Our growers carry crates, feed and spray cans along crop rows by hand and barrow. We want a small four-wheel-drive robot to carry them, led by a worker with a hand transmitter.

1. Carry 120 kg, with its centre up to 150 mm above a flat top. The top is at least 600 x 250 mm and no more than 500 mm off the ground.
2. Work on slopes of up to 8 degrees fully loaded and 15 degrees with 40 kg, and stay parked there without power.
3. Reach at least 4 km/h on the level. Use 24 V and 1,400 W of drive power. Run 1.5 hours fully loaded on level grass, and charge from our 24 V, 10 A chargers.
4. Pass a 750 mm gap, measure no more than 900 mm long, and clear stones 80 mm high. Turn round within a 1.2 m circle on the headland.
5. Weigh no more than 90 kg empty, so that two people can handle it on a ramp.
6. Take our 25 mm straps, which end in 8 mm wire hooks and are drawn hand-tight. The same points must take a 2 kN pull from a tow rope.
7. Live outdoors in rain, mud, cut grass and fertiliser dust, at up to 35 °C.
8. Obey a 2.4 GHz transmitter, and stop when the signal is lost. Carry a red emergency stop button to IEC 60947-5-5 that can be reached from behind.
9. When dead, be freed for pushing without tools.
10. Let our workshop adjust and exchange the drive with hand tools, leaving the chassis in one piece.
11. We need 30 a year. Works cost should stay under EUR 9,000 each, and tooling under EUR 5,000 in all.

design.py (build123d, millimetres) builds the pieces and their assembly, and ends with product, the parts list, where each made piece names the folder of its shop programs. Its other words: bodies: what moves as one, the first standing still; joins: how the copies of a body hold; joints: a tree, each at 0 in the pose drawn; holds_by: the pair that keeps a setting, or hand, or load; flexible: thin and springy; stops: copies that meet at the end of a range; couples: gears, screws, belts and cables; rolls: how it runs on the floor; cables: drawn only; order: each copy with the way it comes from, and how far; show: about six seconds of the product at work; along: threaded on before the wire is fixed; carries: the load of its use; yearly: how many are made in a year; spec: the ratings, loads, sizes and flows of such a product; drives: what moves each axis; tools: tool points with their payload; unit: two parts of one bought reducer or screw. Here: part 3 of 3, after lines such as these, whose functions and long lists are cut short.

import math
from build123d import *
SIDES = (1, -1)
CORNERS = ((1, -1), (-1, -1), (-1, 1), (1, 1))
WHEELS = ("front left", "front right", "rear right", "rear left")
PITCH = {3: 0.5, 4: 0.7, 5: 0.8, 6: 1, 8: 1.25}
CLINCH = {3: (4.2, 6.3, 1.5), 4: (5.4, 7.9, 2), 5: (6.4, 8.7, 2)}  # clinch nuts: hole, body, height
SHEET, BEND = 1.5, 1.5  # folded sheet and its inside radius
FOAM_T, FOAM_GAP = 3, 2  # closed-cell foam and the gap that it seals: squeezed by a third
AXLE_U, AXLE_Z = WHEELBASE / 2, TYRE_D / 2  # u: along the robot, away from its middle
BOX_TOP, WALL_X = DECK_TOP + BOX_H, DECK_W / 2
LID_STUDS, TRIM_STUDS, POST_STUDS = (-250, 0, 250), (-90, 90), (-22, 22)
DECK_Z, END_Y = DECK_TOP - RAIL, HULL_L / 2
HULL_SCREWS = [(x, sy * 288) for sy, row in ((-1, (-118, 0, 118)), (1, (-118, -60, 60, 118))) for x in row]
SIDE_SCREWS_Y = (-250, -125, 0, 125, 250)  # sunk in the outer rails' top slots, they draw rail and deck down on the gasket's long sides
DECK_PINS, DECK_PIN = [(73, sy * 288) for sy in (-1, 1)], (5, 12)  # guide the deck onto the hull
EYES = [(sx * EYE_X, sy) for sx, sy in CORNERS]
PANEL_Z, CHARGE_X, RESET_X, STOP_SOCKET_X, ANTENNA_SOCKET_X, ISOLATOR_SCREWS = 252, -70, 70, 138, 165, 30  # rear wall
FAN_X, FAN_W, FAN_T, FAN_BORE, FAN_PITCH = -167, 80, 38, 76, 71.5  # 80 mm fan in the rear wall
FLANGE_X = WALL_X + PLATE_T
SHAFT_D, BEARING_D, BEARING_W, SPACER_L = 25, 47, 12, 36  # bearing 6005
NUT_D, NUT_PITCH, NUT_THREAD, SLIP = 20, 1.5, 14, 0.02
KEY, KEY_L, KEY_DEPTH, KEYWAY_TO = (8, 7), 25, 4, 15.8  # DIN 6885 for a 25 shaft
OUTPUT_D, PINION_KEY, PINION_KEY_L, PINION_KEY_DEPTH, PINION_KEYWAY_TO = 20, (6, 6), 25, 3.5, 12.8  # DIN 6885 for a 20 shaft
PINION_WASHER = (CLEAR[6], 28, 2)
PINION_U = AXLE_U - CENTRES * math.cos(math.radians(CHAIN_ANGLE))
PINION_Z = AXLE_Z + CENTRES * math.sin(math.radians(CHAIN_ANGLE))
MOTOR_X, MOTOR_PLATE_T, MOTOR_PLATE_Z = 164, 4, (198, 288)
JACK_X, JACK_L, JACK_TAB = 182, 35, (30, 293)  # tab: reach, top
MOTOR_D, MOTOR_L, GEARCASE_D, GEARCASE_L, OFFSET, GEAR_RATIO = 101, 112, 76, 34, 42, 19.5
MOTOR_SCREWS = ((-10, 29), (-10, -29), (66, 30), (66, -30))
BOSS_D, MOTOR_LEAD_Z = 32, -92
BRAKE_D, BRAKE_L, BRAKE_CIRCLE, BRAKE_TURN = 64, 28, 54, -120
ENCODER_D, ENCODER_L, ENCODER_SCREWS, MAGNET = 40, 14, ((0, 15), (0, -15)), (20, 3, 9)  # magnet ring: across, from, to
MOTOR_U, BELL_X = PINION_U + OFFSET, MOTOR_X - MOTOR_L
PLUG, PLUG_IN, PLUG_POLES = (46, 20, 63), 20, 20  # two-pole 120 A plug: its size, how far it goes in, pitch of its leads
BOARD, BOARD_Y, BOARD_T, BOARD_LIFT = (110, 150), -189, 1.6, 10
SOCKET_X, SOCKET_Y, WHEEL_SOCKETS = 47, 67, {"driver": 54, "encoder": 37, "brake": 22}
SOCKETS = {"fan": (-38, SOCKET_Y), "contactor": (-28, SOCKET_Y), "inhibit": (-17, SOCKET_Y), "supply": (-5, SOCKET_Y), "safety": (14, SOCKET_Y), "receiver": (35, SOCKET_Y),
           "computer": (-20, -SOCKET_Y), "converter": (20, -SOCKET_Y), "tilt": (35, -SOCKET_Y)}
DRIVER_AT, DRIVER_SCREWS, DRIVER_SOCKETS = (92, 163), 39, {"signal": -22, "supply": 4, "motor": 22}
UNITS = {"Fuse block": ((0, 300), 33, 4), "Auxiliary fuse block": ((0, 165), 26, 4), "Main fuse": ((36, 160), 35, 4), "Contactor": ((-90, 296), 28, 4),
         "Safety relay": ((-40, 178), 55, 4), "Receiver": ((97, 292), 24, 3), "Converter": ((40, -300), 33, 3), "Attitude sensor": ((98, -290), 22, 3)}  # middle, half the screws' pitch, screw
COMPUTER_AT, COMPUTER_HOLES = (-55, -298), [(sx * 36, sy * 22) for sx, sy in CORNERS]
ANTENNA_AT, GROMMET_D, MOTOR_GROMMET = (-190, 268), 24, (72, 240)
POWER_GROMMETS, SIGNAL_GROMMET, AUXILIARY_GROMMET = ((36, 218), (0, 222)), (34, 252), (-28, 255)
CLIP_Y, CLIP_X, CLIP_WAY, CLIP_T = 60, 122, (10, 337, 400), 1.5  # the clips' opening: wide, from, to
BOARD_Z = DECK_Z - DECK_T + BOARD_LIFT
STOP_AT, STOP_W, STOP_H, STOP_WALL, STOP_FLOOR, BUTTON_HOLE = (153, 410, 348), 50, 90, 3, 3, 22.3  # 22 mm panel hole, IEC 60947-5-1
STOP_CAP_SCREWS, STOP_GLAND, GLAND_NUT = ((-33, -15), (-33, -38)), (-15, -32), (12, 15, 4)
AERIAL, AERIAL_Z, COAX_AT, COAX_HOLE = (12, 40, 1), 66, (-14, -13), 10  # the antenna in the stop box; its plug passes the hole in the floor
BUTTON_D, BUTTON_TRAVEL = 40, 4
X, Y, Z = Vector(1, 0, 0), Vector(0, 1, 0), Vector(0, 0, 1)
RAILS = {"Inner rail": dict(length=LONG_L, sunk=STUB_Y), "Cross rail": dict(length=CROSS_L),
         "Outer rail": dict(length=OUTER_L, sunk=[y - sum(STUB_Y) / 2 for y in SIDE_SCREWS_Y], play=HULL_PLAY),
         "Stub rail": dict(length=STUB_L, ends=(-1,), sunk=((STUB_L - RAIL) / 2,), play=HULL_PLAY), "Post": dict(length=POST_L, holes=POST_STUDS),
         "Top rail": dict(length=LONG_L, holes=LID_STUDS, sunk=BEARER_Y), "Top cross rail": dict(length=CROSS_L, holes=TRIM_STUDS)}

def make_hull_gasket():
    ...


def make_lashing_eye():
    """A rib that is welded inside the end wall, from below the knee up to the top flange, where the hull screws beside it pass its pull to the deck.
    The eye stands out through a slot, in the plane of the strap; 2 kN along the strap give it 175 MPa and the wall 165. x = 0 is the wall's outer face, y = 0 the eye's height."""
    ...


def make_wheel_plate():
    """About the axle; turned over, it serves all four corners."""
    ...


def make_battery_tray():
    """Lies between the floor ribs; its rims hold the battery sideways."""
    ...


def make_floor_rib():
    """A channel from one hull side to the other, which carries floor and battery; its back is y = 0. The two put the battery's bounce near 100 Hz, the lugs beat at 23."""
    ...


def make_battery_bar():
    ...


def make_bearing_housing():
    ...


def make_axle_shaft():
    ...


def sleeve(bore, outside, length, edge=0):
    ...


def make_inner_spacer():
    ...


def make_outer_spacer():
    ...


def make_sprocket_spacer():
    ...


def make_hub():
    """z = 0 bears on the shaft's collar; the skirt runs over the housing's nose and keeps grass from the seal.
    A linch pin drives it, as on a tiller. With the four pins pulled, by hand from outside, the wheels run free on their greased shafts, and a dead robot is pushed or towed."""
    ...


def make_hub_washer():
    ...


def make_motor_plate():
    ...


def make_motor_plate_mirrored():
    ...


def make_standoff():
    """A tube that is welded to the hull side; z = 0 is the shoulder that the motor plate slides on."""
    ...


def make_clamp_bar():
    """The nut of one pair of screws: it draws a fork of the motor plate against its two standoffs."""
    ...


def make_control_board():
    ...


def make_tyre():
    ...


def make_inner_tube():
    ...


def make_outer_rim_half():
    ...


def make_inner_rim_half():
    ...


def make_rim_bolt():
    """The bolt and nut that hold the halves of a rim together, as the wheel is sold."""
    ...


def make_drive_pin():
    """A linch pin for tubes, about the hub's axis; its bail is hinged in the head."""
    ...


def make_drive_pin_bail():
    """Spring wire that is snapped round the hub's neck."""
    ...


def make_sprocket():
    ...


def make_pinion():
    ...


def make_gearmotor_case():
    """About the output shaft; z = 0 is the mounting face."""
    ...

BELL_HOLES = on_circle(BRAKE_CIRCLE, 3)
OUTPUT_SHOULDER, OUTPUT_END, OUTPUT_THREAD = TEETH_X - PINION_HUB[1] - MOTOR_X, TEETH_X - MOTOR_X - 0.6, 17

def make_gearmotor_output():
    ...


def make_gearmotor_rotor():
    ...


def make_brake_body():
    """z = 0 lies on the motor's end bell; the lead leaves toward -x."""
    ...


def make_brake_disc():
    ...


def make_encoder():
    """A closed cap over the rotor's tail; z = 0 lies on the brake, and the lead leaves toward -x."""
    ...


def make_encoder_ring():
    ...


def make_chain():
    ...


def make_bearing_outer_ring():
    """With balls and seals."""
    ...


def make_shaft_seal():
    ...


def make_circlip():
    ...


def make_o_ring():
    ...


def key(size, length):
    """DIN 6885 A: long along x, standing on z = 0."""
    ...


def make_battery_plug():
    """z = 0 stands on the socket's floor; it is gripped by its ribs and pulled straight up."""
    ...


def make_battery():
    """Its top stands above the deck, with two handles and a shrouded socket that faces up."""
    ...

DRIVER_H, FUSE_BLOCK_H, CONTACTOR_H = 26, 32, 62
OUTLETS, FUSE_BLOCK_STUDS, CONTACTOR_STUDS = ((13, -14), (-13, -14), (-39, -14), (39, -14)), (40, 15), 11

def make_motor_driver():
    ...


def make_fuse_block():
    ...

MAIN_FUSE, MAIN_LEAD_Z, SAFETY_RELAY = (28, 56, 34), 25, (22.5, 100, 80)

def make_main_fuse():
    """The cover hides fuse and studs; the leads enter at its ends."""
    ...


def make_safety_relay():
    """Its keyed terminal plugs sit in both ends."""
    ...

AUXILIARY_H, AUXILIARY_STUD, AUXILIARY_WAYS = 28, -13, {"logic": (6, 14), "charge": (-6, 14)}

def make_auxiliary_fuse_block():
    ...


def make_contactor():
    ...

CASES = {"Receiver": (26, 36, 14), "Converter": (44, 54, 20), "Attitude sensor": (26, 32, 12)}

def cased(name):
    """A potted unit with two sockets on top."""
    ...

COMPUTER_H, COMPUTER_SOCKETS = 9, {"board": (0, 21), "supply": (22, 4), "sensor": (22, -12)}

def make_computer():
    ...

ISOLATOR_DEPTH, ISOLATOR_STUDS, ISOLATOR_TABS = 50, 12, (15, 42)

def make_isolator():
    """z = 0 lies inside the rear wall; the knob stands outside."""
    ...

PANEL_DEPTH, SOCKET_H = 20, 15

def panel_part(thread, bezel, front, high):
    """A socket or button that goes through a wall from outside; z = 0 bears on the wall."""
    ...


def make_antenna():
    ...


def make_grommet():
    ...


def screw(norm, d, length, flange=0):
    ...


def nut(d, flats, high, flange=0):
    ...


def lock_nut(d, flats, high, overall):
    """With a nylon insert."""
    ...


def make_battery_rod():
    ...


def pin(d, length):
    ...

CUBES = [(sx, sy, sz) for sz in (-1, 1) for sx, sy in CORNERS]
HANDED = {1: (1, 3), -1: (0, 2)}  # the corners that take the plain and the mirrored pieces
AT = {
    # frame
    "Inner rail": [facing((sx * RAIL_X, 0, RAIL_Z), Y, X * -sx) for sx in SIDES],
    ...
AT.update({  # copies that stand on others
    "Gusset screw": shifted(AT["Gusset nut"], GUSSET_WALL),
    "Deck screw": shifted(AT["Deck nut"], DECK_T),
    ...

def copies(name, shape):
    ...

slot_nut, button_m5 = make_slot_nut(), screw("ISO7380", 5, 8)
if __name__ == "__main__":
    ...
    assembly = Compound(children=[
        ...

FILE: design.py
        *copies("Fan screw", screw("ISO4762", 4, 50)),  # Fan screw
        *copies("Fan nut", lock_nut(4, 7, 3.2, 5)),  # Fan nut
        *copies("Lashing eye", make_lashing_eye()),  # Lashing eye
        *copies("Battery tray", make_battery_tray()),  # Battery tray
        *copies("Floor rib", make_floor_rib()),  # Floor rib
        *copies("Deck pin", pin(*DECK_PIN)),  # Deck pin
        *copies("Hull gasket", make_hull_gasket()),  # Hull gasket
        *copies("Wheel plate", make_wheel_plate()),  # Wheel plate
        *copies("Hull screw", button_m5),  # Hull screw
        *copies("Hull side screw", screw("DIN7984", 5, 20)),  # Hull side screw
        *copies("Bearing housing", make_bearing_housing()),  # Bearing housing
        *copies("O-ring", make_o_ring()),  # O-ring
        *copies("Inner spacer", make_inner_spacer()),  # Inner spacer
        *copies("Outer spacer", make_outer_spacer()),  # Outer spacer
        *copies("Circlip", make_circlip()),  # Circlip
        *copies("Shaft seal", make_shaft_seal()),  # Shaft seal
        *copies("Axle shaft", make_axle_shaft()),  # Axle shaft
        *copies("Sprocket spacer", make_sprocket_spacer()),  # Sprocket spacer
        *copies("Sprocket", make_sprocket()),  # Sprocket
        *copies("Hub", make_hub()),  # Hub
        *copies("Hub washer", make_hub_washer()),  # Hub washer
        *copies("Tyre", make_tyre()),  # Tyre
        *copies("Inner tube", make_inner_tube()),  # Inner tube
        *copies("Outer rim half", make_outer_rim_half()),  # Outer rim half
        *copies("Inner rim half", make_inner_rim_half()),  # Inner rim half
        *copies("Rim bolt", make_rim_bolt()),  # Rim bolt
        *copies("Bearing inner ring", sleeve(SHAFT_D, 32, BEARING_W, 0.5)),  # Bearing inner ring
        *copies("Bearing outer ring", make_bearing_outer_ring()),  # Bearing outer ring
        *copies("Housing screw", screw("ISO4762", 8, 16)),  # Housing screw
        *copies("Axle nut", lock_nut(NUT_D, 30, 8, 11)),  # Axle nut
        *copies("Sprocket key", key(KEY, KEY_L)),  # Sprocket key
        *copies("Drive pin", make_drive_pin()),  # Drive pin
        *copies("Drive pin bail", make_drive_pin_bail()),  # Drive pin bail
        *copies("Hub bolt", screw("DIN6921", 8, 16, flange=18)),  # Hub bolt
        *copies("Wheel bolt", screw("DIN6921", 8, 12, flange=18)),  # Wheel bolt
        *copies("Motor plate", make_motor_plate()),  # Motor plate
        *copies("Motor plate mirrored", make_motor_plate_mirrored()),  # Motor plate mirrored
        *copies("Standoff", make_standoff()),  # Standoff
        *copies("Gearmotor case", make_gearmotor_case()),  # Gearmotor case
        *copies("Gearmotor output", make_gearmotor_output()),  # Gearmotor output
        *copies("Gearmotor rotor", make_gearmotor_rotor()),  # Gearmotor rotor
        *copies("Pinion", make_pinion()),  # Pinion
        *copies("Chain", make_chain()),  # Chain
        *copies("Brake body", make_brake_body()),  # Brake body
        *copies("Brake disc", make_brake_disc()),  # Brake disc
        *copies("Encoder", make_encoder()),  # Encoder
        *copies("Encoder ring", make_encoder_ring()),  # Encoder ring
        *copies("Encoder screw", screw("ISO7380", 3, 20)),  # Encoder screw
        *copies("Clamp bar", make_clamp_bar()),  # Clamp bar
        *copies("Standoff outer screw", screw("ISO7380", 6, 80)),  # Standoff outer screw
        *copies("Jack screw", screw("ISO4026", 6, JACK_L)),  # Jack screw
        *copies("Jack nut", nut(6, 10, 3)),  # Jack nut
        *copies("Motor screw", screw("ISO4762", 6, 12)),  # Motor screw
        *copies("Pinion key", key(PINION_KEY, PINION_KEY_L)),  # Pinion key
        *copies("Pinion washer", sleeve(*PINION_WASHER)),  # Pinion washer
        *copies("Pinion screw", screw("ISO4017", 6, 16)),  # Pinion screw
        *copies("Brake screw", screw("ISO4762", 4, 35)),  # Brake screw
        *copies("Battery", make_battery()),  # Battery
        *copies("Battery plug", make_battery_plug()),  # Battery plug
        *copies("Battery bar", make_battery_bar()),  # Battery bar
        *copies("Main fuse", make_main_fuse()),  # Main fuse
        *copies("Isolator", make_isolator()),  # Isolator
        *copies("Grommet", make_grommet()),  # Grommet
        *copies("Control board", make_control_board()),  # Control board
        *copies("Computer", make_computer()),  # Computer
        *copies("Motor driver", make_motor_driver()),  # Motor driver
        *copies("Fuse block", make_fuse_block()),  # Fuse block
        *copies("Auxiliary fuse block", make_auxiliary_fuse_block()),  # Auxiliary fuse block
        *copies("Contactor", make_contactor()),  # Contactor
        *copies("Safety relay", make_safety_relay()),  # Safety relay
        *copies("Antenna", make_antenna()),  # Antenna
        *copies("Receiver", cased("Receiver")),  # Receiver
        *copies("Converter", cased("Converter")),  # Converter
        *copies("Attitude sensor", cased("Attitude sensor")),  # Attitude sensor
        *copies("Battery rod", make_battery_rod()),  # Battery rod
        *copies("Battery nut", lock_nut(5, 8, 4.7, 6.2)),  # Battery nut
        *copies("Isolator screw", button_m5),  # Isolator screw
        *copies("Charge socket", panel_part(16, 24, 17, SOCKET_H)),  # Charge socket
        *copies("Charge socket nut", nut(16, 24, 8)),  # Charge socket nut
        *copies("Reset button", panel_part(12, 18, 10, 5)),  # Reset button
        *copies("Stop socket", panel_part(12, 18, 12, SOCKET_H)),  # Stop socket
        *copies("Antenna socket", panel_part(6, 11, 8, SOCKET_H)),  # Antenna socket
        *copies("Panel nut", nut(12, 18, 6)),  # Panel nut
        *copies("Board standoff", sleeve(3, CLINCH[3][0], BOARD_LIFT)),  # Board standoff
        *copies("Board screw", screw("ISO7380", 3, 6)),  # Board screw
        *copies("Unit screw M4", screw("ISO7380", 4, 10)),  # Unit screw M4
        *copies("Unit screw M3", screw("ISO7380", 3, 8)),  # Unit screw M3
        *copies("Antenna nut", nut(6, 10, 3.2)),  # Antenna nut
    ])


# ---------------------------------------------------------------- the product
def names(name, which=None):
    return [f"{name}-{k + 1}" for k in (range(len(AT[name])) if which is None else which)]


def of_corner(name, k):
    each = len(AT[name]) // 4
    return range(k * each, (k + 1) * each)


def way_of(name, k):
    return [round(v, 3) + 0.0 for v in Plane(AT[name][k]).z_dir]


def put(name, travel, which=None, way=None, back=False):
    """Steps that bring copies in along their own axes, or all one way."""
    steps = {}
    for k in range(len(AT[name])) if which is None else which:
        steps.setdefault(tuple(way) if way is not None else tuple(-v if back else v for v in way_of(name, k)), []).append(f"{name}-{k + 1}")
    return [{"put": items, "from": list(way), "travel": travel} for way, items in steps.items()]


def lowered(steps, drop):
    """The same steps for pieces that are first let down from above."""
    return [{"put": step["put"], "path": [[v * step["travel"] for v in step["from"]], [0, 0, drop]]} for step in steps]


def begin(name, k=0):
    return [{"put": names(name, [k])}]


def aside(group, steps, way, travel):
    return [{"group": group, "steps": steps}, {"put": ["@" + group], "from": list(way), "travel": travel}]


def together(items, way, travel):
    return [{"put": items, "from": list(way), "travel": travel}]


def hull_nuts(s=None):
    """Those in the end flanges, or in one side's."""
    first = len(HULL_SCREWS)
    return range(first) if s is None else range(first + s * len(SIDE_SCREWS_Y), first + (s + 1) * len(SIDE_SCREWS_Y))


def hull_side_steps(s):
    of_side = lambda name: [n for k in range(4) if CORNERS[k][0] == SIDES[s] for n in of_corner(name, k)]
    return [*begin("Hull side", s), *put("Standoff", 10, of_side("Standoff"), back=True), *put("Foot nut", 6, of_side("Foot nut")), *put("Hull nut", 6, hull_nuts(s))]


def fan_steps():
    """Fan and grille are bolted to their plate on the bench. The unit goes in and comes out from outside, with the robot whole; its lead has a loop and a plug."""
    unit = [*begin("Fan plate"), *put("Fan", 15), *put("Fan grille", 15), *put("Fan screw", 60), *put("Fan nut", 12)]
    return [*put("Fan gasket", 10), *aside("fan unit", unit, Y, 60), *put("Fan plate screw", 14), *put("Filter mat", 15), *put("Filter cover", 15)]


def axle_steps(k):
    out, one = X * CORNERS[k][0], [k]
    bearing = lambda n: together(names("Bearing outer ring", [n]) + names("Bearing inner ring", [n]), out, 80)
    unit = [*begin("Bearing housing", k), *bearing(k), *put("Outer spacer", 70, one), *put("Inner spacer", 70, one), *bearing(k + 4), *put("Circlip", 20, one),
            *put("Axle shaft", 120, one), *put("Shaft seal", 55, one), *put("O-ring", 40, one)]
    return [*put("Wheel plate", 20, one, out), *put("Foot screw", 16, of_corner("Foot screw", k)), *aside(f"{WHEELS[k]} axle", unit, out, 90), *lowered(put("Housing screw", 85, of_corner("Housing screw", k)), 190),
            *lowered(put("Sprocket spacer", 65, one), 190), {"put": names("Sprocket key", one), "path": [[10 * v for v in way_of("Sprocket key", k)], list(out * -50), [0, 0, 190]]},
            *put("Sprocket", 50, one, -out), *put("Axle nut", 20, one)]


def motor_steps(k):
    """For service, with battery, chain, jack screw and clamp bars out, a motor unit is tilted tail down, comes inboard and leaves through the battery bay.
    Its three leads are plugged into it."""
    out, one = X * CORNERS[k][0], [k]
    plate = ("Motor plate", HANDED[1].index(k)) if k in HANDED[1] else ("Motor plate mirrored", HANDED[-1].index(k))
    unit = [*begin(*plate), *together([f"Gearmotor {n}-{k + 1}" for n in ("case", "output", "rotor")], -out, 45), *put("Motor screw", 25, of_corner("Motor screw", k)),
            *put("Pinion key", 8, one), *put("Pinion", 35, one), *put("Pinion washer", 10, one), *put("Pinion screw", 20, one), *put("Jack screw", 25, one), *put("Jack nut", 25, one),
            *together([f"Brake body-{k + 1}", f"Brake disc-{k + 1}"], -out, 50), *put("Brake screw", 45, of_corner("Brake screw", k)),
            *together([f"Encoder-{k + 1}", f"Encoder ring-{k + 1}"], -out, 15), *put("Encoder screw", 25, of_corner("Encoder screw", k))]
    return [*put("Standoff outer screw", 85, of_corner("Standoff", k)), *put("Clamp bar", 15, of_corner("Clamp bar", k)),  # run in loose, and tightened once the chain is set
            *aside(f"{WHEELS[k]} motor", unit, Z, 130), {"put": names("Chain", one), "in_place": "threaded"}]


def wheel_copies(k):
    return [*(f"{name}-{k + 1}" for name in ("Tyre", "Inner tube", "Outer rim half", "Inner rim half")), *names("Rim bolt", of_corner("Rim bolt", k))]


def cube_screws(axis, cubes):
    return put("Cube screw", 30, [8 * axis + n for n in cubes])


def inner_rail_steps(s):
    """One inner rail with its slot nuts and the cubes on its ends."""
    ends, four = ((0, 3), (1, 2))[s], range(4 * s, 4 * s + 4)
    return [*begin("Inner rail", s), *put("Deck nut", 700, four, Y), *put("Ledge nut", 700, four, Y), *put("Clip nut", 700, [2 * s, 2 * s + 1], Y),
            *[step for n in ends for name, travel in (("Gusset nut", 60), ("Corner cube", 20)) for step in put(name, travel, [n], Y * CORNERS[n][1])], *cube_screws(1, ends)]


def top_rail_steps(s):
    ends = ((4, 7), (5, 6))[s]
    return [*begin("Top rail", s), *[step for n in ends for step in put("Corner cube", 20, [n], Y * CUBES[n][1])], *cube_screws(1, ends)]


def frame_steps():
    steps = [*inner_rail_steps(0), *put("Cross rail", 20, [0, 1], -X), *put("Deck nut", 260, range(8, 12), -X), *put("Accessory nut", 260, way=-X), *put("Accessory set screw", 10),
             *aside("right inner rail", inner_rail_steps(1), -X, 20), *cube_screws(0, range(4)), *put("Cube cap", 8, [*range(4), *range(8, 12)]), *put("Stub rail", 20), *put("Rail screw", 30, range(4))]
    for k, (sx, _) in enumerate(CORNERS):
        steps += put("Gusset nut", 80, [4 + k], X * sx)
    steps += [*put("Gusset", 25, way=Z), *put("Gusset screw", 14, range(4)), *lowered(put("Gusset screw", 26, range(4, 8)), 30)]
    for s, sx in enumerate(SIDES):
        nuts = [n for k in range(4) if CORNERS[k][0] == sx for n in of_corner("Plate nut", k)]
        steps += [*put("Ledge bracket", 20, [s], X * sx), *put("Ledge screw", 14, range(4 * s, 4 * s + 4)),
                  *aside(("left", "right")[s] + " outer rail", [*begin("Outer rail", s), *put("Plate nut", 620, nuts, Y)], X * sx, 30)]
    deck = [*begin("Deck"), *put("Clinch nut M4", 6), *put("Clinch nut M3", 6), *put("Board standoff", 14, way=-Z), *put("Grommet", 10), *put("Antenna", 15), *put("Antenna nut", 12, [0])]
    # The outer rails stay loose and pushed in, 2 mm narrower than the wheel plates, until the frame lies on the hull
    return [*steps, *put("Rail screw", 30, range(4, 8)), *put("End cap", 10), *put("Cable clip", 15), *put("Clip screw", 14),
            *aside("deck", deck, -Z, 30), *put("Deck screw", 14), *put("Hatch screw", 14)]

def box_steps():
    lid = [*begin("Lid"), *put("Lid stud", 35, range(6), back=True)]
    steps = [*top_rail_steps(0), *put("Top cross rail", 20, way=-X), *put("Cross rail", 20, [2, 3], -X), *aside("right top rail", top_rail_steps(1), -X, 20),
             *cube_screws(0, range(4, 8)), *put("Cube cap", 8, range(4, 8)), *put("Rail screw", 30, range(8, 12)), *put("Post", 20, way=-Z),
             *put("Side panel", 30, [0], X), *put("Side panel", 30, [1], -X), *cube_screws(2, range(4, 8)),  # the posts are set to the panels: their screws have 0.25 of play each way
             *aside("lid", lid, Z, 40), *put("Front panel", 30), *put("Rear panel", 30)]
    for k, (sx, sy) in enumerate(CORNERS):
        trim = ("Corner trim", HANDED[1].index(k)) if sx == sy else ("Corner trim mirrored", HANDED[-1].index(k))
        steps += aside(f"{WHEELS[k]} trim", [*begin(*trim), *put("Corner stud", 40, of_corner("Corner stud", k), back=True)], Y * sy, 45)
    for s, end in enumerate(("front", "rear")):
        steps += aside(end + " top trim", [*begin("Top trim", s), *put("Lid stud", 35, [6 + 2 * s, 7 + 2 * s], back=True)], Z, 40)
    cap = [*begin("Stop cap"), *together(["Stop switch-1", "Stop button-1"], Z, 50), *put("Stop switch nut", 50)]
    stop = [*begin("Stop box"), *put("Cap insert", 10), *put("Stop box insert", 12), *lowered(put("Stop box antenna", 5), 50), *put("Gland nut", 100), *put("Gland", 12),
            *put("Lead grommet", 100), *aside("stop cap", cap, Z, 50), *put("Cap screw", 14)]
    for k, place in enumerate(AT["Stud nut"]):  # the nuts come in from below, past the panels' lower flanges
        at = place.position
        inward = [-math.copysign(30, at.X), 0, 0] if abs(at.X) > max(TRIM_STUDS) else [0, -math.copysign(30, at.Y), 0]
        steps.append({"put": names("Stud nut", [k]), "path": [[15 * v for v in way_of("Stud nut", k)], inward, [0, 0, -100]]})
    return [*steps, *aside("stop box", stop, Y, 20), *lowered(put("Stop box screw", 30), -100)]


ORDER = [
    *begin("Belly"), *put("Hull nut", 6, hull_nuts()), *put("Fan plate nut", 6), *put("Deck pin", 15, back=True), *put("Outlet screen", 30), *put("Nose", 20, way=-Y),
    *[step for k, (_, sy) in enumerate(EYES) for step in lowered(put("Lashing eye", 55, [k], Y * -sy), 110)],
    *[step for k, end in enumerate(("rear", "front")) for step in aside(end + " floor rib", [*begin("Floor rib", k), *put("Tray nut", 6, [k])], Z, 220)], *put("Battery tray", 220),
    *aside("left hull side", hull_side_steps(0), X, 80), *aside("right hull side", hull_side_steps(1), -X, 80),
    *lowered(put("Isolator", 55, back=True), 90), *put("Isolator screw", 14), *put("Charge socket", 25), *put("Charge socket nut", 22), *put("Reset button", 25), *put("Stop socket", 25), *put("Panel nut", 22),
    *put("Antenna socket", 25), *put("Antenna nut", 22, [1]), *put("Drain", 10),
    *[step for k in range(4) for step in axle_steps(k)],
    *[step for k in range(4) for step in motor_steps(k)],
    # The outer rails are slid out against the wheel plates, and 17 screws draw the deck down on its nuts all round; only then do the plate screws lock the rails in their slots
    *put("Hull gasket", 30), *aside("frame", frame_steps(), Z, 60), *put("Hull screw", 16), *put("Hull side screw", 30), *put("Plate screw", 14),
    *put("Hatch gasket", 25), *put("Chain hatch", 25), *put("Chain hatch screw", 14),
    *[step for name in ("Motor driver", *UNITS, "Computer", "Control board") for step in put(name, 30)], *put("Unit screw M4", 14), *put("Unit screw M3", 14), *put("Board screw", 10),
    *put("Battery rod", 20), *put("Battery", 240), *put("Battery bar", 50), *put("Battery nut", 20), *put("Battery plug", 30),
    # The white box is the cover of battery, fuses and boards. No lead runs from it to the deck: it lifts off after four screws, which go in dry,
    # and the plugs of stop button and antenna, both outside on the rear wall
    *put("Side seal", 10), *put("End seal", 10), *aside("white box", box_steps(), Z, 130), *cube_screws(2, range(4)), *put("Cube plug", 8),
    *put("Hub", 60), *put("Hub washer", 10), *put("Hub bolt", 25),
    *[step for k, (sx, _) in enumerate(CORNERS) for step in together(wheel_copies(k), X * sx, 90)], *put("Wheel bolt", 22),
    *[{"put": [f"Drive pin-{k + 1}", f"Drive pin bail-{k + 1}"], "path": [[41 * v for v in way_of("Drive pin", k)], [50 * sx, 0, 0]]} for k, (sx, _) in enumerate(CORNERS)],
    *fan_steps(),
]


def lead(d, finish, *corners):
    """A cable along straight runs, bent at a little over three diameters' radius."""
    points = [Vector(p) for p in corners]
    ways = [(b - a).normalized() for a, b in zip(points, points[1:])]
    stations = [(points[0], ways[0])]
    for corner, before, after in zip(points[1:], ways, ways[1:]):
        run = 3.1 * d * math.tan(math.radians(before.get_angle(after)) / 2)
        stations += [(corner - before * run, before), (corner + after * run, after)]
    stations.append((points[-1], ways[-1]))
    return {"d": d, "finish": finish + " rubber", "through": [["frame", [round(v, 2) for v in p], [round(v, 4) for v in w]] for p, w in stations]}


def over(d, finish, a, b, z):
    """From one upward socket to another, at the height z."""
    return lead(d, finish, a, (a[0], a[1], z), (b[0], b[1], z), b)


# Heights at which leads run through the clips beside the battery, and the y at which they leave that way
LANES = {"brake": 341, "encoder": 345, "driver": 350, "fan": 355, "receiver": 355, "contactor": 359, "inhibit": 363, "power": 372, "plus": 380, "minus": 384, "safety": 392}
LANE_Y = 96


def up_to(point, z):
    return (point[0], point[1], z)


def past_battery(lane, side, start):
    """From an upward socket in front to the rear end of one side's clips."""
    z = LANES[lane]
    return [start, up_to(start, z), (side * CLIP_X, -LANE_Y, z), (side * CLIP_X, LANE_Y, z)]


def on_board(name, shift=0):
    return (SOCKETS[name][0] + shift, BOARD_Y + SOCKETS[name][1], BOARD_Z + BOARD_T)


def on_unit(name, x, y, z):
    return (UNITS[name][0][0] + x, UNITS[name][0][1] + y, DECK_Z + z)


def on_case(name, y, x=0):
    return on_unit(name, x, y, CASES[name][2] + 5)


def on_computer(name):
    return (COMPUTER_AT[0] + COMPUTER_SOCKETS[name][0], COMPUTER_AT[1] + COMPUTER_SOCKETS[name][1], BOARD_Z + COMPUTER_H)


def corner_cables(k):
    """Supply and signals to one driver; motor, brake and encoder leads through that corner's grommet."""
    (sx, sy), (gx, gu), top, power, lean = CORNERS[k], MOTOR_GROMMET, DECK_Z + DRIVER_H, LANES["power"], math.radians(180 + BRAKE_TURN)
    p = lambda x, u, z: (sx * x, sy * u, z)
    socket = lambda name, z=top: p(DRIVER_AT[0], DRIVER_AT[1] + DRIVER_SOCKETS[name], z)
    outlet = on_unit("Fuse block", *OUTLETS[k], FUSE_BLOCK_H)
    tail = lambda x, r: p(x, MOTOR_U + r * math.cos(lean), PINION_Z + r * math.sin(lean))

    def from_board(name):
        start = (sx * SOCKET_X, BOARD_Y + sy * WHEEL_SOCKETS[name], BOARD_Z + BOARD_T)
        return past_battery(name, sx, start) if sy > 0 else [start, up_to(start, LANES[name])]

    def to_tail(name, x, u, at, r, out):
        return [*from_board(name), *[p(CLIP_X, 200, LANES[name])] * (sy > 0), p(x, u, LANES[name]), p(x, u, tail(at, out)[2]), tail(at, out), tail(at, r)]

    return [
        over(8, "black", outlet, socket("supply"), 388) if sy > 0 else
        lead(8, "black", outlet, up_to(outlet, power), p(CLIP_X, -215, power), p(CLIP_X, 115, power), socket("supply", power), socket("supply")),
        lead(8, "black", socket("motor"), socket("motor", 362), p(gx, gu + 4, 362), p(gx, gu + 4, PINION_Z), p(MOTOR_X + MOTOR_LEAD_Z, MOTOR_U + MOTOR_D / 2 + 10, PINION_Z)),
        lead(4, "grey", *from_board("driver"), socket("signal", LANES["driver"]), socket("signal")),
        lead(3, "black", *to_tail("brake", gx + 3, gu - 5, BELL_X - 16, BRAKE_D / 2, 52)),
        lead(3.5, "grey", *to_tail("encoder", gx - 3, gu - 5, BELL_X - BRAKE_L - ENCODER_L / 2, ENCODER_D / 2, 58)),
    ]


def cables():
    (into, out), (sx, sy), (ax, ay) = POWER_GROMMETS, SIGNAL_GROMMET, AUXILIARY_GROMMET
    back, studs, tabs, main = END_Y - PANEL_DEPTH, END_Y - SHEET - ISOLATOR_DEPTH, END_Y - SHEET - ISOLATOR_TABS[1], DECK_Z + MAIN_LEAD_Z
    low, high, plug = PANEL_Z - ISOLATOR_STUDS, PANEL_Z + ISOLATOR_STUDS, AT["Battery plug"][0].position + Z * PLUG[2]
    stop, gland = Vector(STOP_AT), Vector(STOP_AT) + Vector(STOP_GLAND)
    arch = lambda x, z: [(x, plug.Y, plug.Z), (x, plug.Y, plug.Z + 25), (x, 100, plug.Z + 25), (x, 100, z)]
    fuse = lambda end: on_unit("Main fuse", 0, end * MAIN_FUSE[1] / 2, MAIN_LEAD_Z)
    minus = lambda x, y, z=40: on_unit("Fuse block", FUSE_BLOCK_STUDS[0] + x, FUSE_BLOCK_STUDS[1] + y, z)
    way = lambda name: on_unit("Auxiliary fuse block", *AUXILIARY_WAYS[name], AUXILIARY_H)
    relay = lambda end, x, z, off=0: on_unit("Safety relay", x, end * (SAFETY_RELAY[1] / 2 + off), z - DECK_Z)
    contactor = lambda x, y, z=CONTACTOR_H: on_unit("Contactor", x, y, z)
    through = lambda x, y, z0, z1: [(ax + x, ay + y, z0), (ax + x, ay + y, z1)]
    right = lambda lane, y: (-CLIP_X, y, LANES[lane])
    in_box = lambda x, y, z: stop + Vector(x, y, z)
    stud, coil, fan = on_unit("Auxiliary fuse block", 0, AUXILIARY_STUD, AUXILIARY_H), contactor(-14, 2.5, CONTACTOR_H - 8), (FAN_X + 34, END_Y + FOAM_GAP - FAN_T, PANEL_Z + 22)
    mirror_contact, aerial_x = contactor(-14, -2.5, CONTACTOR_H - 8), STOP_W / 2 - STOP_WALL - AERIAL[2]
    return [
        # plus and minus of the 24 V rail: 16 mm2; both arch up from the battery's plug, with slack to pull it and lay it back over the fuse
        lead(8, "red", *arch(plug.X - PLUG_POLES / 2, main), fuse(-1)),
        lead(8, "red", fuse(1), (*into, main), (*into, low), (4, studs, low)),
        lead(8, "red", (0, studs, high), (*out, high), (*out, 408), up_to(contactor(0, -CONTACTOR_STUDS), 408), contactor(0, -CONTACTOR_STUDS)),
        lead(8, "red", contactor(4.5, CONTACTOR_STUDS + 1, 60), on_unit("Fuse block", -FUSE_BLOCK_STUDS[0] - 4.5, FUSE_BLOCK_STUDS[1] - 1, 38)),
        lead(8, "black", *arch(plug.X + PLUG_POLES / 2, 358), (plug.X + PLUG_POLES / 2, 290, 358), minus(2, -4, 37)),
        # battery side of the main fuse to the auxiliary block, and the charger with its inhibit core: 2.5 mm2
        over(3, "red", on_unit("Main fuse", 0, -18, MAIN_FUSE[2]), stud, 356),
        lead(3, "red", (CHARGE_X, back, PANEL_Z - 4), (CHARGE_X, 262, PANEL_Z - 4), *through(0, -6, PANEL_Z - 4, 349), up_to(way("charge"), 349), way("charge")),
        lead(3, "black", (CHARGE_X, back, PANEL_Z + 4), (CHARGE_X, 266, PANEL_Z + 4), *through(0, 6, PANEL_Z + 4, 361), up_to(minus(-3, 0), 361), minus(-3, 0)),
        lead(2, "blue", *past_battery("inhibit", -1, on_board("inhibit")), right("inhibit", 255), *through(-5, 3, LANES["inhibit"], PANEL_Z), (CHARGE_X, 264, PANEL_Z), (CHARGE_X, back, PANEL_Z)),
        # logic supply through the isolator's second pole: 1 mm2; fan: 0.25 mm2, with a loop that lets the fan come out
        lead(2.2, "red", way("logic"), up_to(way("logic"), 345), (14, 232, 345), *through(5.5, -2, 345, 282), (ISOLATOR_TABS[0], 240, 282), (ISOLATOR_TABS[0], 240, PANEL_Z), (ISOLATOR_TABS[0], tabs, PANEL_Z)),
        lead(2.2, "red", *past_battery("plus", -1, on_board("supply", -2)), right("plus", 240), *through(1, 0, LANES["plus"], 268), (-ISOLATOR_TABS[0], 240, 268),
             (-ISOLATOR_TABS[0], 240, PANEL_Z), (-ISOLATOR_TABS[0], tabs, PANEL_Z)),
        lead(2.2, "black", *past_battery("minus", -1, on_board("supply", 2)), right("minus", 310), (-100, 326, LANES["minus"]), up_to(minus(0, 3), LANES["minus"]), minus(0, 3)),
        lead(3, "black", *past_battery("fan", -1, on_board("fan")), right("fan", 252), *through(-5, -2, LANES["fan"], fan[2]),
             (-88, 252, fan[2]), (-88, 252, 200), (-112, 252, 200), (-112, 252, fan[2]), (fan[0], 252, fan[2]), fan),
        # stop circuit: four cores to the button, two each to reset button, contactor coil and its mirror contact, eight to the board
        lead(5, "black", stop + Z * (STOP_H + STOP_WALL - 42), stop + Z * 32, gland + Z * 32, up_to(tuple(gland), PANEL_Z), (STOP_SOCKET_X, END_Y + SOCKET_H, PANEL_Z)),
        lead(5, "yellow", (STOP_SOCKET_X, back, PANEL_Z), (STOP_SOCKET_X, sy + 3, PANEL_Z), (sx + 2, sy + 3, PANEL_Z), (sx + 2, sy + 3, 380), relay(1, 6, 380, 16), relay(1, 6, 380)),
        lead(3, "blue", (RESET_X, back, PANEL_Z), (RESET_X, 266, PANEL_Z), (RESET_X, 266, 280), (sx - 2, sy - 4, 280), (sx - 2, sy - 4, 365), relay(1, 6, 365, 10), relay(1, 6, 365)),
        over(3, "blue", mirror_contact, relay(1, -6, DECK_Z + SAFETY_RELAY[2] - 8, -7), 398),
        lead(3, "blue", *past_battery("contactor", -1, on_board("contactor")), right("contactor", 268), (-CLIP_X, 284, 378), up_to(coil, 378), coil),
        lead(5.5, "yellow", *past_battery("safety", -1, on_board("safety")), relay(-1, 0, 378, 22), relay(-1, 0, 378)),
        # radio, computer and attitude sensor
        lead(3, "grey", *past_battery("receiver", 1, on_board("receiver")), (CLIP_X, 250, LANES["receiver"]), up_to(on_case("Receiver", -9), LANES["receiver"]), on_case("Receiver", -9)),
        lead(1.4, "black", (*ANTENNA_AT, DECK_Z - 11), (*ANTENNA_AT, 294.5), (-100, 256, 294.5), (-10, 270, 294.5), (sx - 4, sy + 3, 294.5), (sx - 4, sy + 3, 338),
             (40, 268, 338), up_to(on_case("Receiver", 9, -3), 338), on_case("Receiver", 9, -3)),
        lead(1.8, "black", in_box(aerial_x, 0, AERIAL_Z - AERIAL[1] / 2), in_box(aerial_x, 0, 18), in_box(*COAX_AT, 18), in_box(*COAX_AT, -25), up_to(tuple(gland + X * 4), 300),
             up_to(tuple(gland + X * 4), 280), (ANTENNA_SOCKET_X, 345, PANEL_Z), (ANTENNA_SOCKET_X, END_Y + SOCKET_H, PANEL_Z)),
        lead(1.4, "black", (ANTENNA_SOCKET_X, back, PANEL_Z), (ANTENNA_SOCKET_X, 268, PANEL_Z), (ANTENNA_SOCKET_X, 268, 290), (110, 268, 290), (sx + 4, sy - 3, 290), (sx + 4, sy - 3, 342),
             up_to(on_case("Receiver", 9, 3), 342), on_case("Receiver", 9, 3)),
        over(3, "grey", on_board("computer"), on_computer("board"), 340),
        over(3, "black", on_board("converter"), on_case("Converter", 9), 348),
        over(3, "black", on_case("Converter", -9), on_computer("supply"), 348),
        over(3, "grey", on_case("Attitude sensor", -9), on_computer("sensor"), 356),
        over(3, "grey", on_case("Attitude sensor", 9), on_board("tilt"), 344),
        *[cable for k in range(4) for cable in corner_cables(k)],
    ]


def thread(d, start, end, male=False, pitch=None):
    return {"male": male, "d": d, "pitch": pitch or PITCH[d], "from": list(start), "to": list(end)}


def unit(name, finish, material, grams, *threads):
    return {"bought": name, "finish": finish, "material": material, "grams": grams, **({"threads": list(threads)} if threads else {})}


def pairs(first, second, how):
    return [[a, b, how] for a, b in zip(first, second)]


def hull_sides(name):
    """The hull side that each copy of a corner's piece stands on."""
    return [f"Hull side-{SIDES.index(sx) + 1}" for k, (sx, _) in enumerate(CORNERS) for _ in of_corner(name, k)]


def onto(items, host, how="press"):
    return [[a, host, how] for a in items]


PROFILE, FOLDED, STAINLESS = "aluminium 6063-T6", "aluminium 5052-H32", "stainless steel 304"
WHEEL = "tiller wheel 3.50-6 with tube and split rim, 4 x M8 on 80, 136 kg"
GEARMOTOR = "DC motor 24 V 350 W 3000 rpm with two-stage spur gearbox 19.5:1, keyed 20 mm shaft, tail shaft and keyed socket"
BRAKE = "spring-applied brake 24 V 7 W 1 Nm with keyed socket"
ENCODER = "enclosed magnetic encoder 5 V, two channels of 32 pulses, bore 10, with keyed socket"
LINCH_PIN = "linch pin 10 x 40 for tubes, with spring clip"
STOP = "emergency stop button 22 mm, 40 mm head, twist release, two positively opened contacts 24 V 3 A, IP65"
SLOT_NUT = unit("T-slot nut M5 with spring ball for 6 mm slots", "stainless steel", STAINLESS, 2.5, thread(5, (0, 0, -1.2), (0, 0, -5.3)))
A2 = {"material": STAINLESS, "finish": "stainless steel"}
STANDARD = {  # screws without a lock of their own go in with medium threadlocker, which also seals their threads; it isn't listed under joins
    "ISO7380 M5x10": ("Cube screw", "Plate screw", "Foot screw"), "ISO4762 M5x22": ("Rail screw",), "ISO7380 M5x8": ("Gusset screw", "Deck screw", "Hull screw", "Isolator screw"),
    "ISO7380 M5x6": ("Ledge screw", "Clip screw"), "ISO4026 M5x5": ("Accessory set screw",), "CLINCH M3": ("Clinch nut M3",), "CLINCH M4": ("Clinch nut M4", "Fan plate nut"),
    "CLINCH M5": ("Hull nut", "Tray nut", "Foot nut"),  # these and the fan plate's are of the hardened grade that clinches into stainless sheet
    "ISO7380 M4x8": ("Hatch screw",), "ISO7380 M4x6": ("Chain hatch screw", "Fan plate screw"), "INSERT M3x6": ("Cap insert",), "INSERT M4x8": ("Stop box insert",), "ISO7380 M3x8": ("Cap screw", "Unit screw M3"),
    "ISO7380 M4x10": ("Stop box screw", "Unit screw M4"), "ORING 95x2": ("O-ring",), "BEARING 6005": ("Bearing inner ring", "Bearing outer ring"), "ISO4762 M8x16": ("Housing screw",),
    "ISO4762 M6x12": ("Motor screw",), "ISO4017 M6x16": ("Pinion screw",), "ISO4026 M6x35": ("Jack screw",), "ISO4035 M6": ("Jack nut",),
    "ISO4762 M4x35": ("Brake screw",), "ISO7380 M3x20": ("Encoder screw",), "ROD M5x210": ("Battery rod",), "ISO2338 5x12": ("Deck pin",),
    "ISO7040 M5": ("Battery nut",), "ISO4035 M16x1.5": ("Charge socket nut",), "ISO4035 M12x1.5": ("Panel nut",),
    "STANDOFF M3x10": ("Board standoff",), "ISO7380 M3x6": ("Board screw",), "ISO4035 M6x0.75": ("Antenna nut",), "ISO4762 M4x50": ("Fan screw",), "ISO10511 M4": ("Fan nut",),
}
MADE = [
    (RAILS, PROFILE, "anodised aluminium"),
    (("Deck", "Chain hatch", "Ledge bracket", "Fan plate"), FOLDED, "aluminium"),
    (("Lid", "Side panel", "Front panel", "Rear panel", "Top trim", "Corner trim", "Corner trim mirrored"), FOLDED, "white paint"),
    (("Belly", "Hull side", "Nose", "Battery tray", "Floor rib", "Battery bar", "Standoff", "Lashing eye"), STAINLESS, "stainless steel"),
    (("Stop box", "Stop cap"), "ASA", "black plastic"),
    (("Hull gasket", "Hatch gasket", "Fan gasket"), "foam", "black foam"),
    (("Side seal", "End seal"), "foam", "light grey foam"),
    (("Wheel plate", "Bearing housing"), "aluminium 6061-T6", "anodised aluminium"),
    (("Axle shaft",), "steel C45", "blackened steel"),
    (("Hub", "Hub washer"), "steel C45", "black paint"),
    (("Inner spacer", "Outer spacer", "Sprocket spacer"), "structural steel S355", "steel"),
    (("Motor plate", "Motor plate mirrored", "Clamp bar"), "mild steel S235", "zinc steel"),
    (("Control board",), "FR4", "green plastic"),
]
TURNING = ("Axle shaft", "Inner spacer", "Sprocket spacer", "Sprocket", "Sprocket key", "Axle nut", "Hub", "Drive pin", "Drive pin bail", "Hub washer", "Hub bolt")

product = {
    "name": "Four-wheel-drive farm robot",
    "yearly": 30,
    "pieces": {
        **{name: {"folder": name.lower().replace(" ", "_"), "material": material, "finish": finish} for group, material, finish in MADE for name in group},
        **{name: {"bought": size, **(A2 if size.startswith("ISO") else {})} for size, group in STANDARD.items() for name in group},
        **{name: SLOT_NUT for name in ("Gusset nut", "Deck nut", "Ledge nut", "Plate nut", "Accessory nut", "Clip nut")},
        "Lid stud": {"bought": "STUD M5x30", "finish": "white paint"},  # pressed in flush before the panel is coated, though the order has them after it
        "Corner stud": {"bought": "STUD M5x35", "finish": "white paint"},
        "Stud nut": unit("serrated flange nut DIN 6923 M5", "stainless steel", STAINLESS, 2, thread(5, (0, 0, 0), (0, 0, 5))),
        "Corner cube": unit("three-way corner cube for 20 x 20 profile", "aluminium", "aluminium A380", 12),
        "Cube cap": unit("cover cap for corner cube", "light grey plastic", "PA6", 0.3),
        "Cube plug": unit("blanking plug for an 11 mm hole", "light grey plastic", "PA6", 0.3),
        "Outlet screen": unit("stainless insect screen 158 x 80, 1 mm mesh, 60 % open, with a flat rim", "stainless steel", STAINLESS, 22),
        "Drain": unit("snap-in drain plug with splash cap for a 16 mm hole", "black rubber", "rubber EPDM", 2),
        "End cap": unit("end cap for 20 x 20 profile", "black plastic", "PA6", 1.4),
        "Gusset": unit("gusset bracket 30 x 30 for 20 x 20 profile", "aluminium", "aluminium A380", 12),
        "Stop switch": unit(STOP, "black plastic", "PA6", 30, thread(22, (0, 0, 0), (0, 0, -14), True, 1.5)),
        "Stop button": unit(STOP, "#e01428 plastic", "PA6", 14),
        "Stop switch nut": unit("fixing nut M22 x 1.5 for panel switches", "black plastic", "PA6", 2, thread(22, (0, 0, 0), (0, 0, 5), pitch=1.5)),
        "Gland": {"bought": "GLAND M12", "finish": "black plastic"},
        "Gland nut": unit("lock nut M12 x 1.5 for cable glands", "black plastic", "PA6", 1, thread(12, (0, 0, 0), (0, 0, GLAND_NUT[2]), pitch=1.5)),
        "Fan": unit("fan 24 V 12 W, 80 x 80 x 38, 130 m3/h free, 200 Pa shut off, IP55, with keyed socket", "black plastic", "PBT-GF30 V0", 170),
        "Fan grille": unit("filter base with finger guard for 80 mm fans", "black plastic", "ABS", 10),
        "Filter mat": unit("washable open-cell filter mat for 80 mm fans, 5 thick", "dark grey foam", "foam", 1),
        "Filter cover": unit("clip-on louvred filter cover for 80 mm fans, IP54 with its mat", "black plastic", "ABS", 25),
        "Cable clip": unit("wire saddle 10 x 63 for M5", "black plastic", "PA6", 4),
        "Axle nut": unit("self-locking thin nut M20 x 1.5 with nylon insert", "zinc steel", "steel C45", 35, thread(NUT_D, (0, 0, 0), (0, 0, 8), pitch=NUT_PITCH)),
        "Hub bolt": unit("serrated flange bolt DIN 6921 M8 x 16, 8.8", "zinc steel", "bolt steel 23MnB4", 16, thread(8, (0, 0, 0), (0, 0, -16), True)),
        "Wheel bolt": unit("serrated flange bolt DIN 6921 M8 x 12, 8.8", "zinc steel", "bolt steel 23MnB4", 14, thread(8, (0, 0, 0), (0, 0, -12), True)),
        "Hull side screw": unit("low head socket screw DIN 7984 M5 x 20", "stainless steel", STAINLESS, 3.5, thread(5, (0, 0, -4), (0, 0, -20), True)),
        "Standoff outer screw": unit("button head sealing screw M6 x 80 with O-ring under the head", "stainless steel", STAINLESS, 19, thread(6, (0, 0, -56), (0, 0, -80), True)),
        "Circlip": {**unit("circlip DIN 472 47 x 1.75", "blackened steel", "spring steel", 7), "flexible": True},
        "Shaft seal": unit("double-lip shaft seal 30 x 52 x 7 NBR", "black rubber", "rubber NBR", 15),
        "Sprocket": unit("sprocket 08B-1, 30 hardened teeth, hub 60 x 30, finished bore 25 H7 with keyway", "blackened steel", "steel C45", 1020),
        "Pinion": unit("sprocket 08B-1, 15 hardened teeth, hub 45 x 28, finished bore 20 H7 with keyway", "blackened steel", "steel C45", 340),
        "Sprocket key": unit("parallel key DIN 6885 A 8 x 7 x 25", "steel", "steel C45", 10),
        "Drive pin": unit(LINCH_PIN, "zinc steel", "steel C45", 32),
        "Drive pin bail": {**unit(LINCH_PIN, "zinc steel", "spring steel", 3), "flexible": True},
        "Pinion key": unit("parallel key DIN 6885 A 6 x 6 x 25", "steel", "steel C45", 7),
        "Pinion washer": unit("shaft end washer 28 x 6.6 x 2", "zinc steel", "mild steel S235", 9),
        "Tyre": unit(WHEEL, "black rubber", "rubber NR", 1900),
        "Inner tube": unit(WHEEL, "black rubber", "rubber", 220),
        "Outer rim half": unit(WHEEL, "black paint", "steel DC01", 520),
        "Inner rim half": unit(WHEEL, "black paint", "steel DC01", 520),
        "Rim bolt": unit(WHEEL, "zinc steel", "bolt steel 23MnB4", 8),
        "Gearmotor case": unit(GEARMOTOR, "dark grey paint", "aluminium A380", 1750, *[thread(6, (x, y, 0), (x, y, -11)) for x, y in MOTOR_SCREWS],
                               *[thread(4, (OFFSET + x, y, -MOTOR_L), (OFFSET + x, y, 9 - MOTOR_L)) for x, y in BELL_HOLES]),
        "Gearmotor output": unit(GEARMOTOR, "steel", "steel C45", 440, thread(6, (0, 0, OUTPUT_END), (0, 0, OUTPUT_END - OUTPUT_THREAD))),
        "Gearmotor rotor": unit(GEARMOTOR, "copper", "steel C45", 720),
        "Brake body": unit(BRAKE, "zinc steel", "mild steel S235", 300, *[thread(3, (x, y, BRAKE_L), (x, y, BRAKE_L - 8)) for x, y in ENCODER_SCREWS]),
        "Brake disc": unit(BRAKE, "dark grey plastic", "bakelite", 35),
        "Chain": unit("roller chain 08B-1, 40 links with joining link", "blackened steel", "steel C45", 350),
        "Encoder": unit(ENCODER, "black plastic", "PBT-GF30", 22),
        "Encoder ring": unit(ENCODER, "dark grey plastic", "PA6", 6),
        "Battery": unit("LiFePO4 battery 25.6 V 50 Ah with protection (BMS 100 A, 200 A for 10 s), thermistor, handles and shrouded 120 A socket", "dark grey plastic", "ABS", 11000),
        "Battery plug": unit("keyed two-pole battery plug 120 A with shrouded contacts for 16 mm2", "grey plastic", "PC V0", 110),
        "Main fuse": unit("bolt-down fuse 58 V 125 A in a covered holder", "red plastic", "PBT-GF30 V0", 60),
        "Isolator": unit("battery isolator switch 48 V 200 A with a second pole of 20 A, IP66", "red plastic", "PA6-GF30 V0", 170,
                         *[thread(5, (k * ISOLATOR_SCREWS, 0, 0), (k * ISOLATOR_SCREWS, 0, -8)) for k in SIDES]),
        "Charge socket": unit("keyed charge socket, 2 pins of 24 V 12 A and an inhibit pin, with cap, IP67", "black plastic", "PA6", 18, thread(16, (0, 0, 0), (0, 0, -11), True, 1.5)),
        "Reset button": unit("push button 12 mm, 24 V 2 A, IP67", "blue plastic", "PA6", 8, thread(12, (0, 0, 0), (0, 0, -11), True, 1.5)),
        "Stop socket": unit("keyed M12 panel socket with plug, 4 pins, 24 V 4 A, IP67", "black plastic", "PA6", 14, thread(12, (0, 0, 0), (0, 0, -11), True, 1.5)),
        "Grommet": unit("rubber grommet, hole 24, bore 18", "black rubber", "rubber EPDM", 2),
        "Lead grommet": unit("slit rubber grommet, hole 10, bore 2", "black rubber", "rubber EPDM", 0.6),
        "Computer": unit("ARM single-board computer 5 V 6 W with heat sink", "green plastic", "FR4", 55),
        "Motor driver": unit("DC motor driver 24 V 30 A (80 A peak), coasting while its enable is low, with current sensor, heat sink and keyed sockets", "black anodised aluminium", "aluminium 6063-T6", 150),
        "Fuse block": unit("fuse block 32 V 150 A, 4 fuses of 40 A, minus bus and keyed sockets", "black plastic", "PBT-GF30 V0", 160),
        "Auxiliary fuse block": unit("fuse block 32 V 30 A, 2 fuses of 7.5 A and 15 A, keyed sockets", "black plastic", "PBT-GF30 V0", 35),
        "Contactor": unit("DC contactor 150 A with mirror contact, coil 24 V 6 W", "light grey plastic", "PBT-GF30 V0", 260),
        "Safety relay": unit("safety relay 19 to 30 V 2 W, two channels with cross-short detection, monitored reset, three force-guided contacts of 6 A, with screw feet", "yellow plastic", "PA6-GF30 V0", 190),
        "Receiver": unit("radio receiver 2.4 GHz 5 V 0.3 W for two antennas, with fail-safe", "black plastic", "ABS", 15),
        "Converter": unit("DC-DC converter 24 V to 5 V 3 A, potted", "aluminium", "aluminium A380", 70),
        "Attitude sensor": unit("attitude sensor with compass, 5 V 0.2 W, serial port and pitch and roll outputs of 0.5 to 4.5 V", "blue plastic", "ABS", 15),
        # One antenna stands on the right ledge, the other in the plastic stop box, clear of the white box's left side: between them they see all round
        "Antenna": unit("stub antenna 2.4 GHz with bulkhead socket", "black plastic", "TPE", 8, thread(6, (0, 0, 0), (0, 0, -11), True, 0.75)),
        "Stop box antenna": unit("self-adhesive antenna 2.4 GHz, 40 x 12, with lead and SMA plug", "black plastic", "FR4", 2),
        "Antenna socket": unit("SMA bulkhead socket with lead, IP67", "brass", "brass C360", 8, thread(6, (0, 0, 0), (0, 0, -11), True, 0.75)),
    },
    "bodies": {
        "frame": [],
        **{f"{name} wheel": [*(f"{piece}-{k + 1}" for piece in TURNING), *names("Bearing inner ring", [k, k + 4]), *wheel_copies(k), *names("Wheel bolt", of_corner("Wheel bolt", k))]
           for k, name in enumerate(WHEELS)},
        **{f"{name} pinion": [f"{piece}-{k + 1}" for piece in ("Gearmotor output", "Pinion", "Pinion key", "Pinion washer", "Pinion screw")] for k, name in enumerate(WHEELS)},
        **{f"{name} rotor": [f"{piece}-{k + 1}" for piece in ("Gearmotor rotor", "Brake disc", "Encoder ring")] for k, name in enumerate(WHEELS)},
        "stop button": ["Stop button-1"],
    },
    "joins": [
        *onto(["Hull side-1", "Hull side-2", "Nose-1", "Battery tray-1", *names("Floor rib"), *names("Deck pin")], "Belly-1", "weld"),  # TIG; tray and ribs are stitched, the pins plug-welded from below
        *onto(names("Lashing eye"), "Belly-1", "weld"), ["Outlet screen-1", "Belly-1", "weld"],  # the eyes to wall and flange, and tight all round outside; the screen's rim by spots
        *[[rib, side, "weld"] for rib in names("Floor rib") for side in names("Hull side")], *pairs(names("Standoff"), hull_sides("Standoff"), "weld"),  # the standoffs in a jig
        # Seams that keep out water are bedded in sealant, which also fills the reliefs of the folds; it seals, and the screws carry the load
        *pairs(names("Wheel plate"), hull_sides("Wheel plate"), "glue"), *onto(names("Inner rail") + names("Cross rail", [0, 1]), "Deck-1", "glue"),
        *onto(names("Top rail") + names("Top cross rail") + names("Top trim"), "Lid-1", "glue"), *pairs(names("Side panel"), names("Top rail"), "glue"),
        *pairs(names("Post"), names("Side panel", [0, 1, 1, 0]), "glue"), *pairs(names("Post"), 2 * names("Front panel") + 2 * names("Rear panel"), "glue"),
        *pairs(names("Top cross rail"), names("Front panel") + names("Rear panel"), "glue"),
        # Self-adhesive foam and antenna
        ["Stop box antenna-1", "Stop box-1", "glue"],
        *pairs(names("Side seal") + names("End seal"), names("Inner rail") + names("Cross rail", [0, 1]), "glue"), *onto(names("Hatch gasket"), "Deck-1", "glue"), ["Fan gasket-1", "Belly-1", "glue"],
        # Clinch nuts, studs and standoffs: the sheet flows into their undercut, which isn't drawn
        *onto(names("Hull nut", hull_nuts()) + names("Fan plate nut"), "Belly-1"), *[join for s in range(2) for join in onto(names("Hull nut", hull_nuts(s)), f"Hull side-{s + 1}")],
        *pairs(names("Tray nut"), names("Floor rib"), "press"), *pairs(names("Foot nut"), hull_sides("Foot nut"), "press"),
        *onto(names("Clinch nut M4") + names("Clinch nut M3") + names("Board standoff"), "Deck-1"),
        *onto(names("Lid stud", range(6)), "Lid-1"), *pairs(names("Lid stud", range(6, 10)), names("Top trim", [0, 0, 1, 1]), "press"),
        *pairs(names("Corner stud", [2, 3, 6, 7]), names("Corner trim", [0, 0, 1, 1]), "press"), *pairs(names("Corner stud", [0, 1, 4, 5]), names("Corner trim mirrored", [0, 0, 1, 1]), "press"),
        *pairs(names("End cap"), names("Stub rail"), "press"), *pairs(names("Cube cap") + names("Cube plug"), names("Corner cube") + names("Corner cube", range(4)) * 2, "press"),
        *onto(names("Cap insert") + names("Stop box insert"), "Stop box-1"),  # knurled, and melted in with a hot tip
        *pairs(names("Bearing outer ring"), names("Bearing housing") * 2, "press"),  # a push fit in H7, held by shoulder and circlip
        *pairs(names("Bearing inner ring"), names("Axle shaft") * 2, "press"), *pairs(names("Shaft seal"), names("Bearing housing"), "press"),
        *pairs(names("Circlip"), names("Bearing housing"), "snap"), *onto(names("Grommet"), "Deck-1", "snap"), ["Lead grommet-1", "Stop box-1", "press"],
        *onto(names("Drain"), "Belly-1", "snap"), ["Filter cover-1", "Fan grille-1", "snap"],
        ["Battery plug-1", "Battery-1", "press"],  # a push fit, held by its sprung contacts, which aren't drawn
        *pairs(names("Drive pin bail"), names("Hub"), "clamp"),
    ],
    "joints": [
        *[{"name": f"{name} {body}", "type": "hinge", "on": "frame", "moves": f"{name} {body}", "at": [sx * x, sy * u, z], "axis": [1, 0, 0]}
          for body, x, u, z in (("wheel", FLANGE_X, AXLE_U, AXLE_Z), ("pinion", MOTOR_X, PINION_U, PINION_Z), ("rotor", BELL_X, MOTOR_U, PINION_Z)) for name, (sx, sy) in zip(WHEELS, CORNERS)],
        {"name": "stop button", "type": "slide", "on": "frame", "moves": "stop button", "at": list(AT["Stop button"][0].position), "axis": [0, 0, -1], "range": [0, BUTTON_TRAVEL],
         "holds_by": ["Stop button-1", "Stop switch-1"]},
    ],
    "stops": [{"joint": "stop button", "at": BUTTON_TRAVEL, "between": ["Stop button-1", "Stop switch-1"]}],
    "couples": [
        *[{"follows": f"{name} pinion", "drive": f"{name} wheel", "between": [f"Pinion-{k + 1}", f"Sprocket-{k + 1}"], "belt": f"Chain-{k + 1}"} for k, name in enumerate(WHEELS)],
        *[{"follows": f"{name} rotor", "drive": f"{name} pinion", "ratio": GEAR_RATIO, "between": [f"Gearmotor rotor-{k + 1}", f"Gearmotor output-{k + 1}"], "unit": True}
          for k, name in enumerate(WHEELS)],
    ],
    # 1.11 N m x 19.5 x 2 x 0.92 = 40 N m at 19 A, and 60 N m at the drivers' limit of 30 A; 3000 rpm / 39 = 460 degrees a second, 4.9 km/h.
    # The chain pulls 660 N rated, 13 MPa on its pins; the pinion's key bears 42 MPa rated and 63 at the peak, the drive pin 58 at the peak.
    # The rated load is 120 kg, strapped down in the middle of the lid with its centre at most 150 above it. The short wheelbase sets the load chart:
    #     load    slope   centre   tips at   rut that tips it   pull    brakes hold, grip 0.4 / 0.7
    #     120 kg   8 deg   442     23.8 deg      106 mm         275 N        725 / 925 N
    #      80 kg  10 deg   404     25.8 deg      106 mm         275 N        620 / 805 N
    #      40 kg  15 deg   342     29.7 deg       99 mm         305 N        455 / 670 N
    #   On each line that rut is deeper than the ground clearance. The brakes hold twice the pull or more, except on 15 degrees of wet grass, where the tyres' grip gives 1.5.
    # Tilt cut-out: the controller reads pitch and roll from the attitude sensor on a lead of its own, and stops if they fail. At power-on the limit is 8 degrees; a lighter load is
    #   chosen on the transmitter. It ramps at 0.5 m/s2. From 4 degrees it ramps at 0.2 and slows down, to 0.4 m/s at the limit, where it carries 16 J at most and tipping takes 36 (10 and 15 with 40 kg).
    #   At the limit it stops, and will only crawl back the way it came.
    # Driving: a start on the chart's slopes asks about 30 N m of the downhill wheels, a spin on firm grass 55. More than the rated 40 is given only to spin and for two seconds at a start,
    #   so the motors can't climb what the brakes don't hold.
    # Stopping: each brake gives 39 N m at its wheel, 42 with the gears' drag, and the leading pair 500 N, where the trailing wheels lift at 650 to 860 N. Stronger brakes would pitch
    #   the robot over, and so would shorted motors on top of these: the board lets the drivers coast whenever the brakes are closed.
    "drives": [{"joint": f"{name} wheel", "by": [f"Gearmotor case-{k + 1}", f"Gearmotor rotor-{k + 1}"], "rated": 40, "peak": 60, "speed": 460, "brake": True} for k, name in enumerate(WHEELS)],
    "rolls": {"along": [0, -1, 0], "wheels": [[f"{name} wheel", f"Tyre-{k + 1}"] for k, name in enumerate(WHEELS)]},
    "tools": [{"on": "Lid-1", "at": [0, 0, BOX_TOP + SHEET], "payload_kg": 120}],
    "carries": [{"on": ["Lid-1"], "newtons": 1200}],
    # Rails:
    #   24 V battery: 25.6 V 50 Ah > its socket and plug > 125 A fuse > isolator > 150 A contactor; 16 mm2, 76 A rated, 120 A for seconds. Fully loaded on level grass it gives 22 A for two hours.
    #   24 V drives:  contactor > fuse block > four 40 A fuses > a twisted pair of 4 mm2 to each driver, and another to its motor; 19 A rated and 30 A peak each.
    #   24 V logic:   battery side of the main fuse > 7.5 A fuse > the isolator's second pole > control board (5 A fuse), 2.4 A; feeds safety relay, contactor coil 0.25 A,
    #                 four brakes of 0.3 A, fan 0.5 A and converter. Coasting motors can't keep it alive once the isolator is open; above 30 V the controller stops the drives.
    #   24 V charge:  socket > 15 A fuse > battery side of the main fuse, 10 A: it charges with the isolator off and nothing else live.
    #                 The charger's plug grounds the inhibit pin, which holds the contactor off.
    #   5 V board:    the board's regulator, 1 A; controller, encoders, driver enables, radio receiver and attitude sensor.   5 V computer: converter, 3 A; computer.
    # Each driver takes PWM, direction and enable from the board and returns its current on a five-core lead; each encoder and each brake has its own socket there.
    # The stop button's two contacts feed the safety relay's two channels. Its three contacts feed contactor coil, brakes and enables apart, so a push cuts the drives in two
    # ways and lets the brakes close. It restarts only when the reset button is pushed and let go, and the contactor's mirror contact shows that it has opened.
    # Behind the relay's contact the enable passes a switch on the board, which is on only while the controller both holds the contactor and releases the brakes.
    # So its own stop (radio lost, tilt signal lost, watchdog or reset) drops contactor, brakes and enable together, and the bridges open before the brakes bite.
    # Fully loaded on level grass, motors and brakes lose about 280 W. At 43 m3/h the nose's 2250 mm2 of slots and the drains cost 40 Pa, the screen 5 and the filter 85, which the fan gives; with 4.5 W/K
    # through the walls the hull stays 15 K above the day, and 28 K at the rated torque of all four. The same air cools the deck under the drivers.
    # Water that gets in runs through the limber holes to the lowest drain, 7 below the chains; the fan's air blows out through the drains and keeps dust from them.
    "cables": cables(),
    "order": ORDER,
    "show": [
        {"move": {"roll": 1100}, "seconds": 2.5},
        {"move": {"stop button": BUTTON_TRAVEL}, "seconds": 0.5},
        {"move": {"stop button": 0}, "seconds": 0.5},
        {"move": {"roll": 0}, "seconds": 2.5},
    ],
    "spec": {"grams": 70000, "volts": 24, "watts": 1400},
}
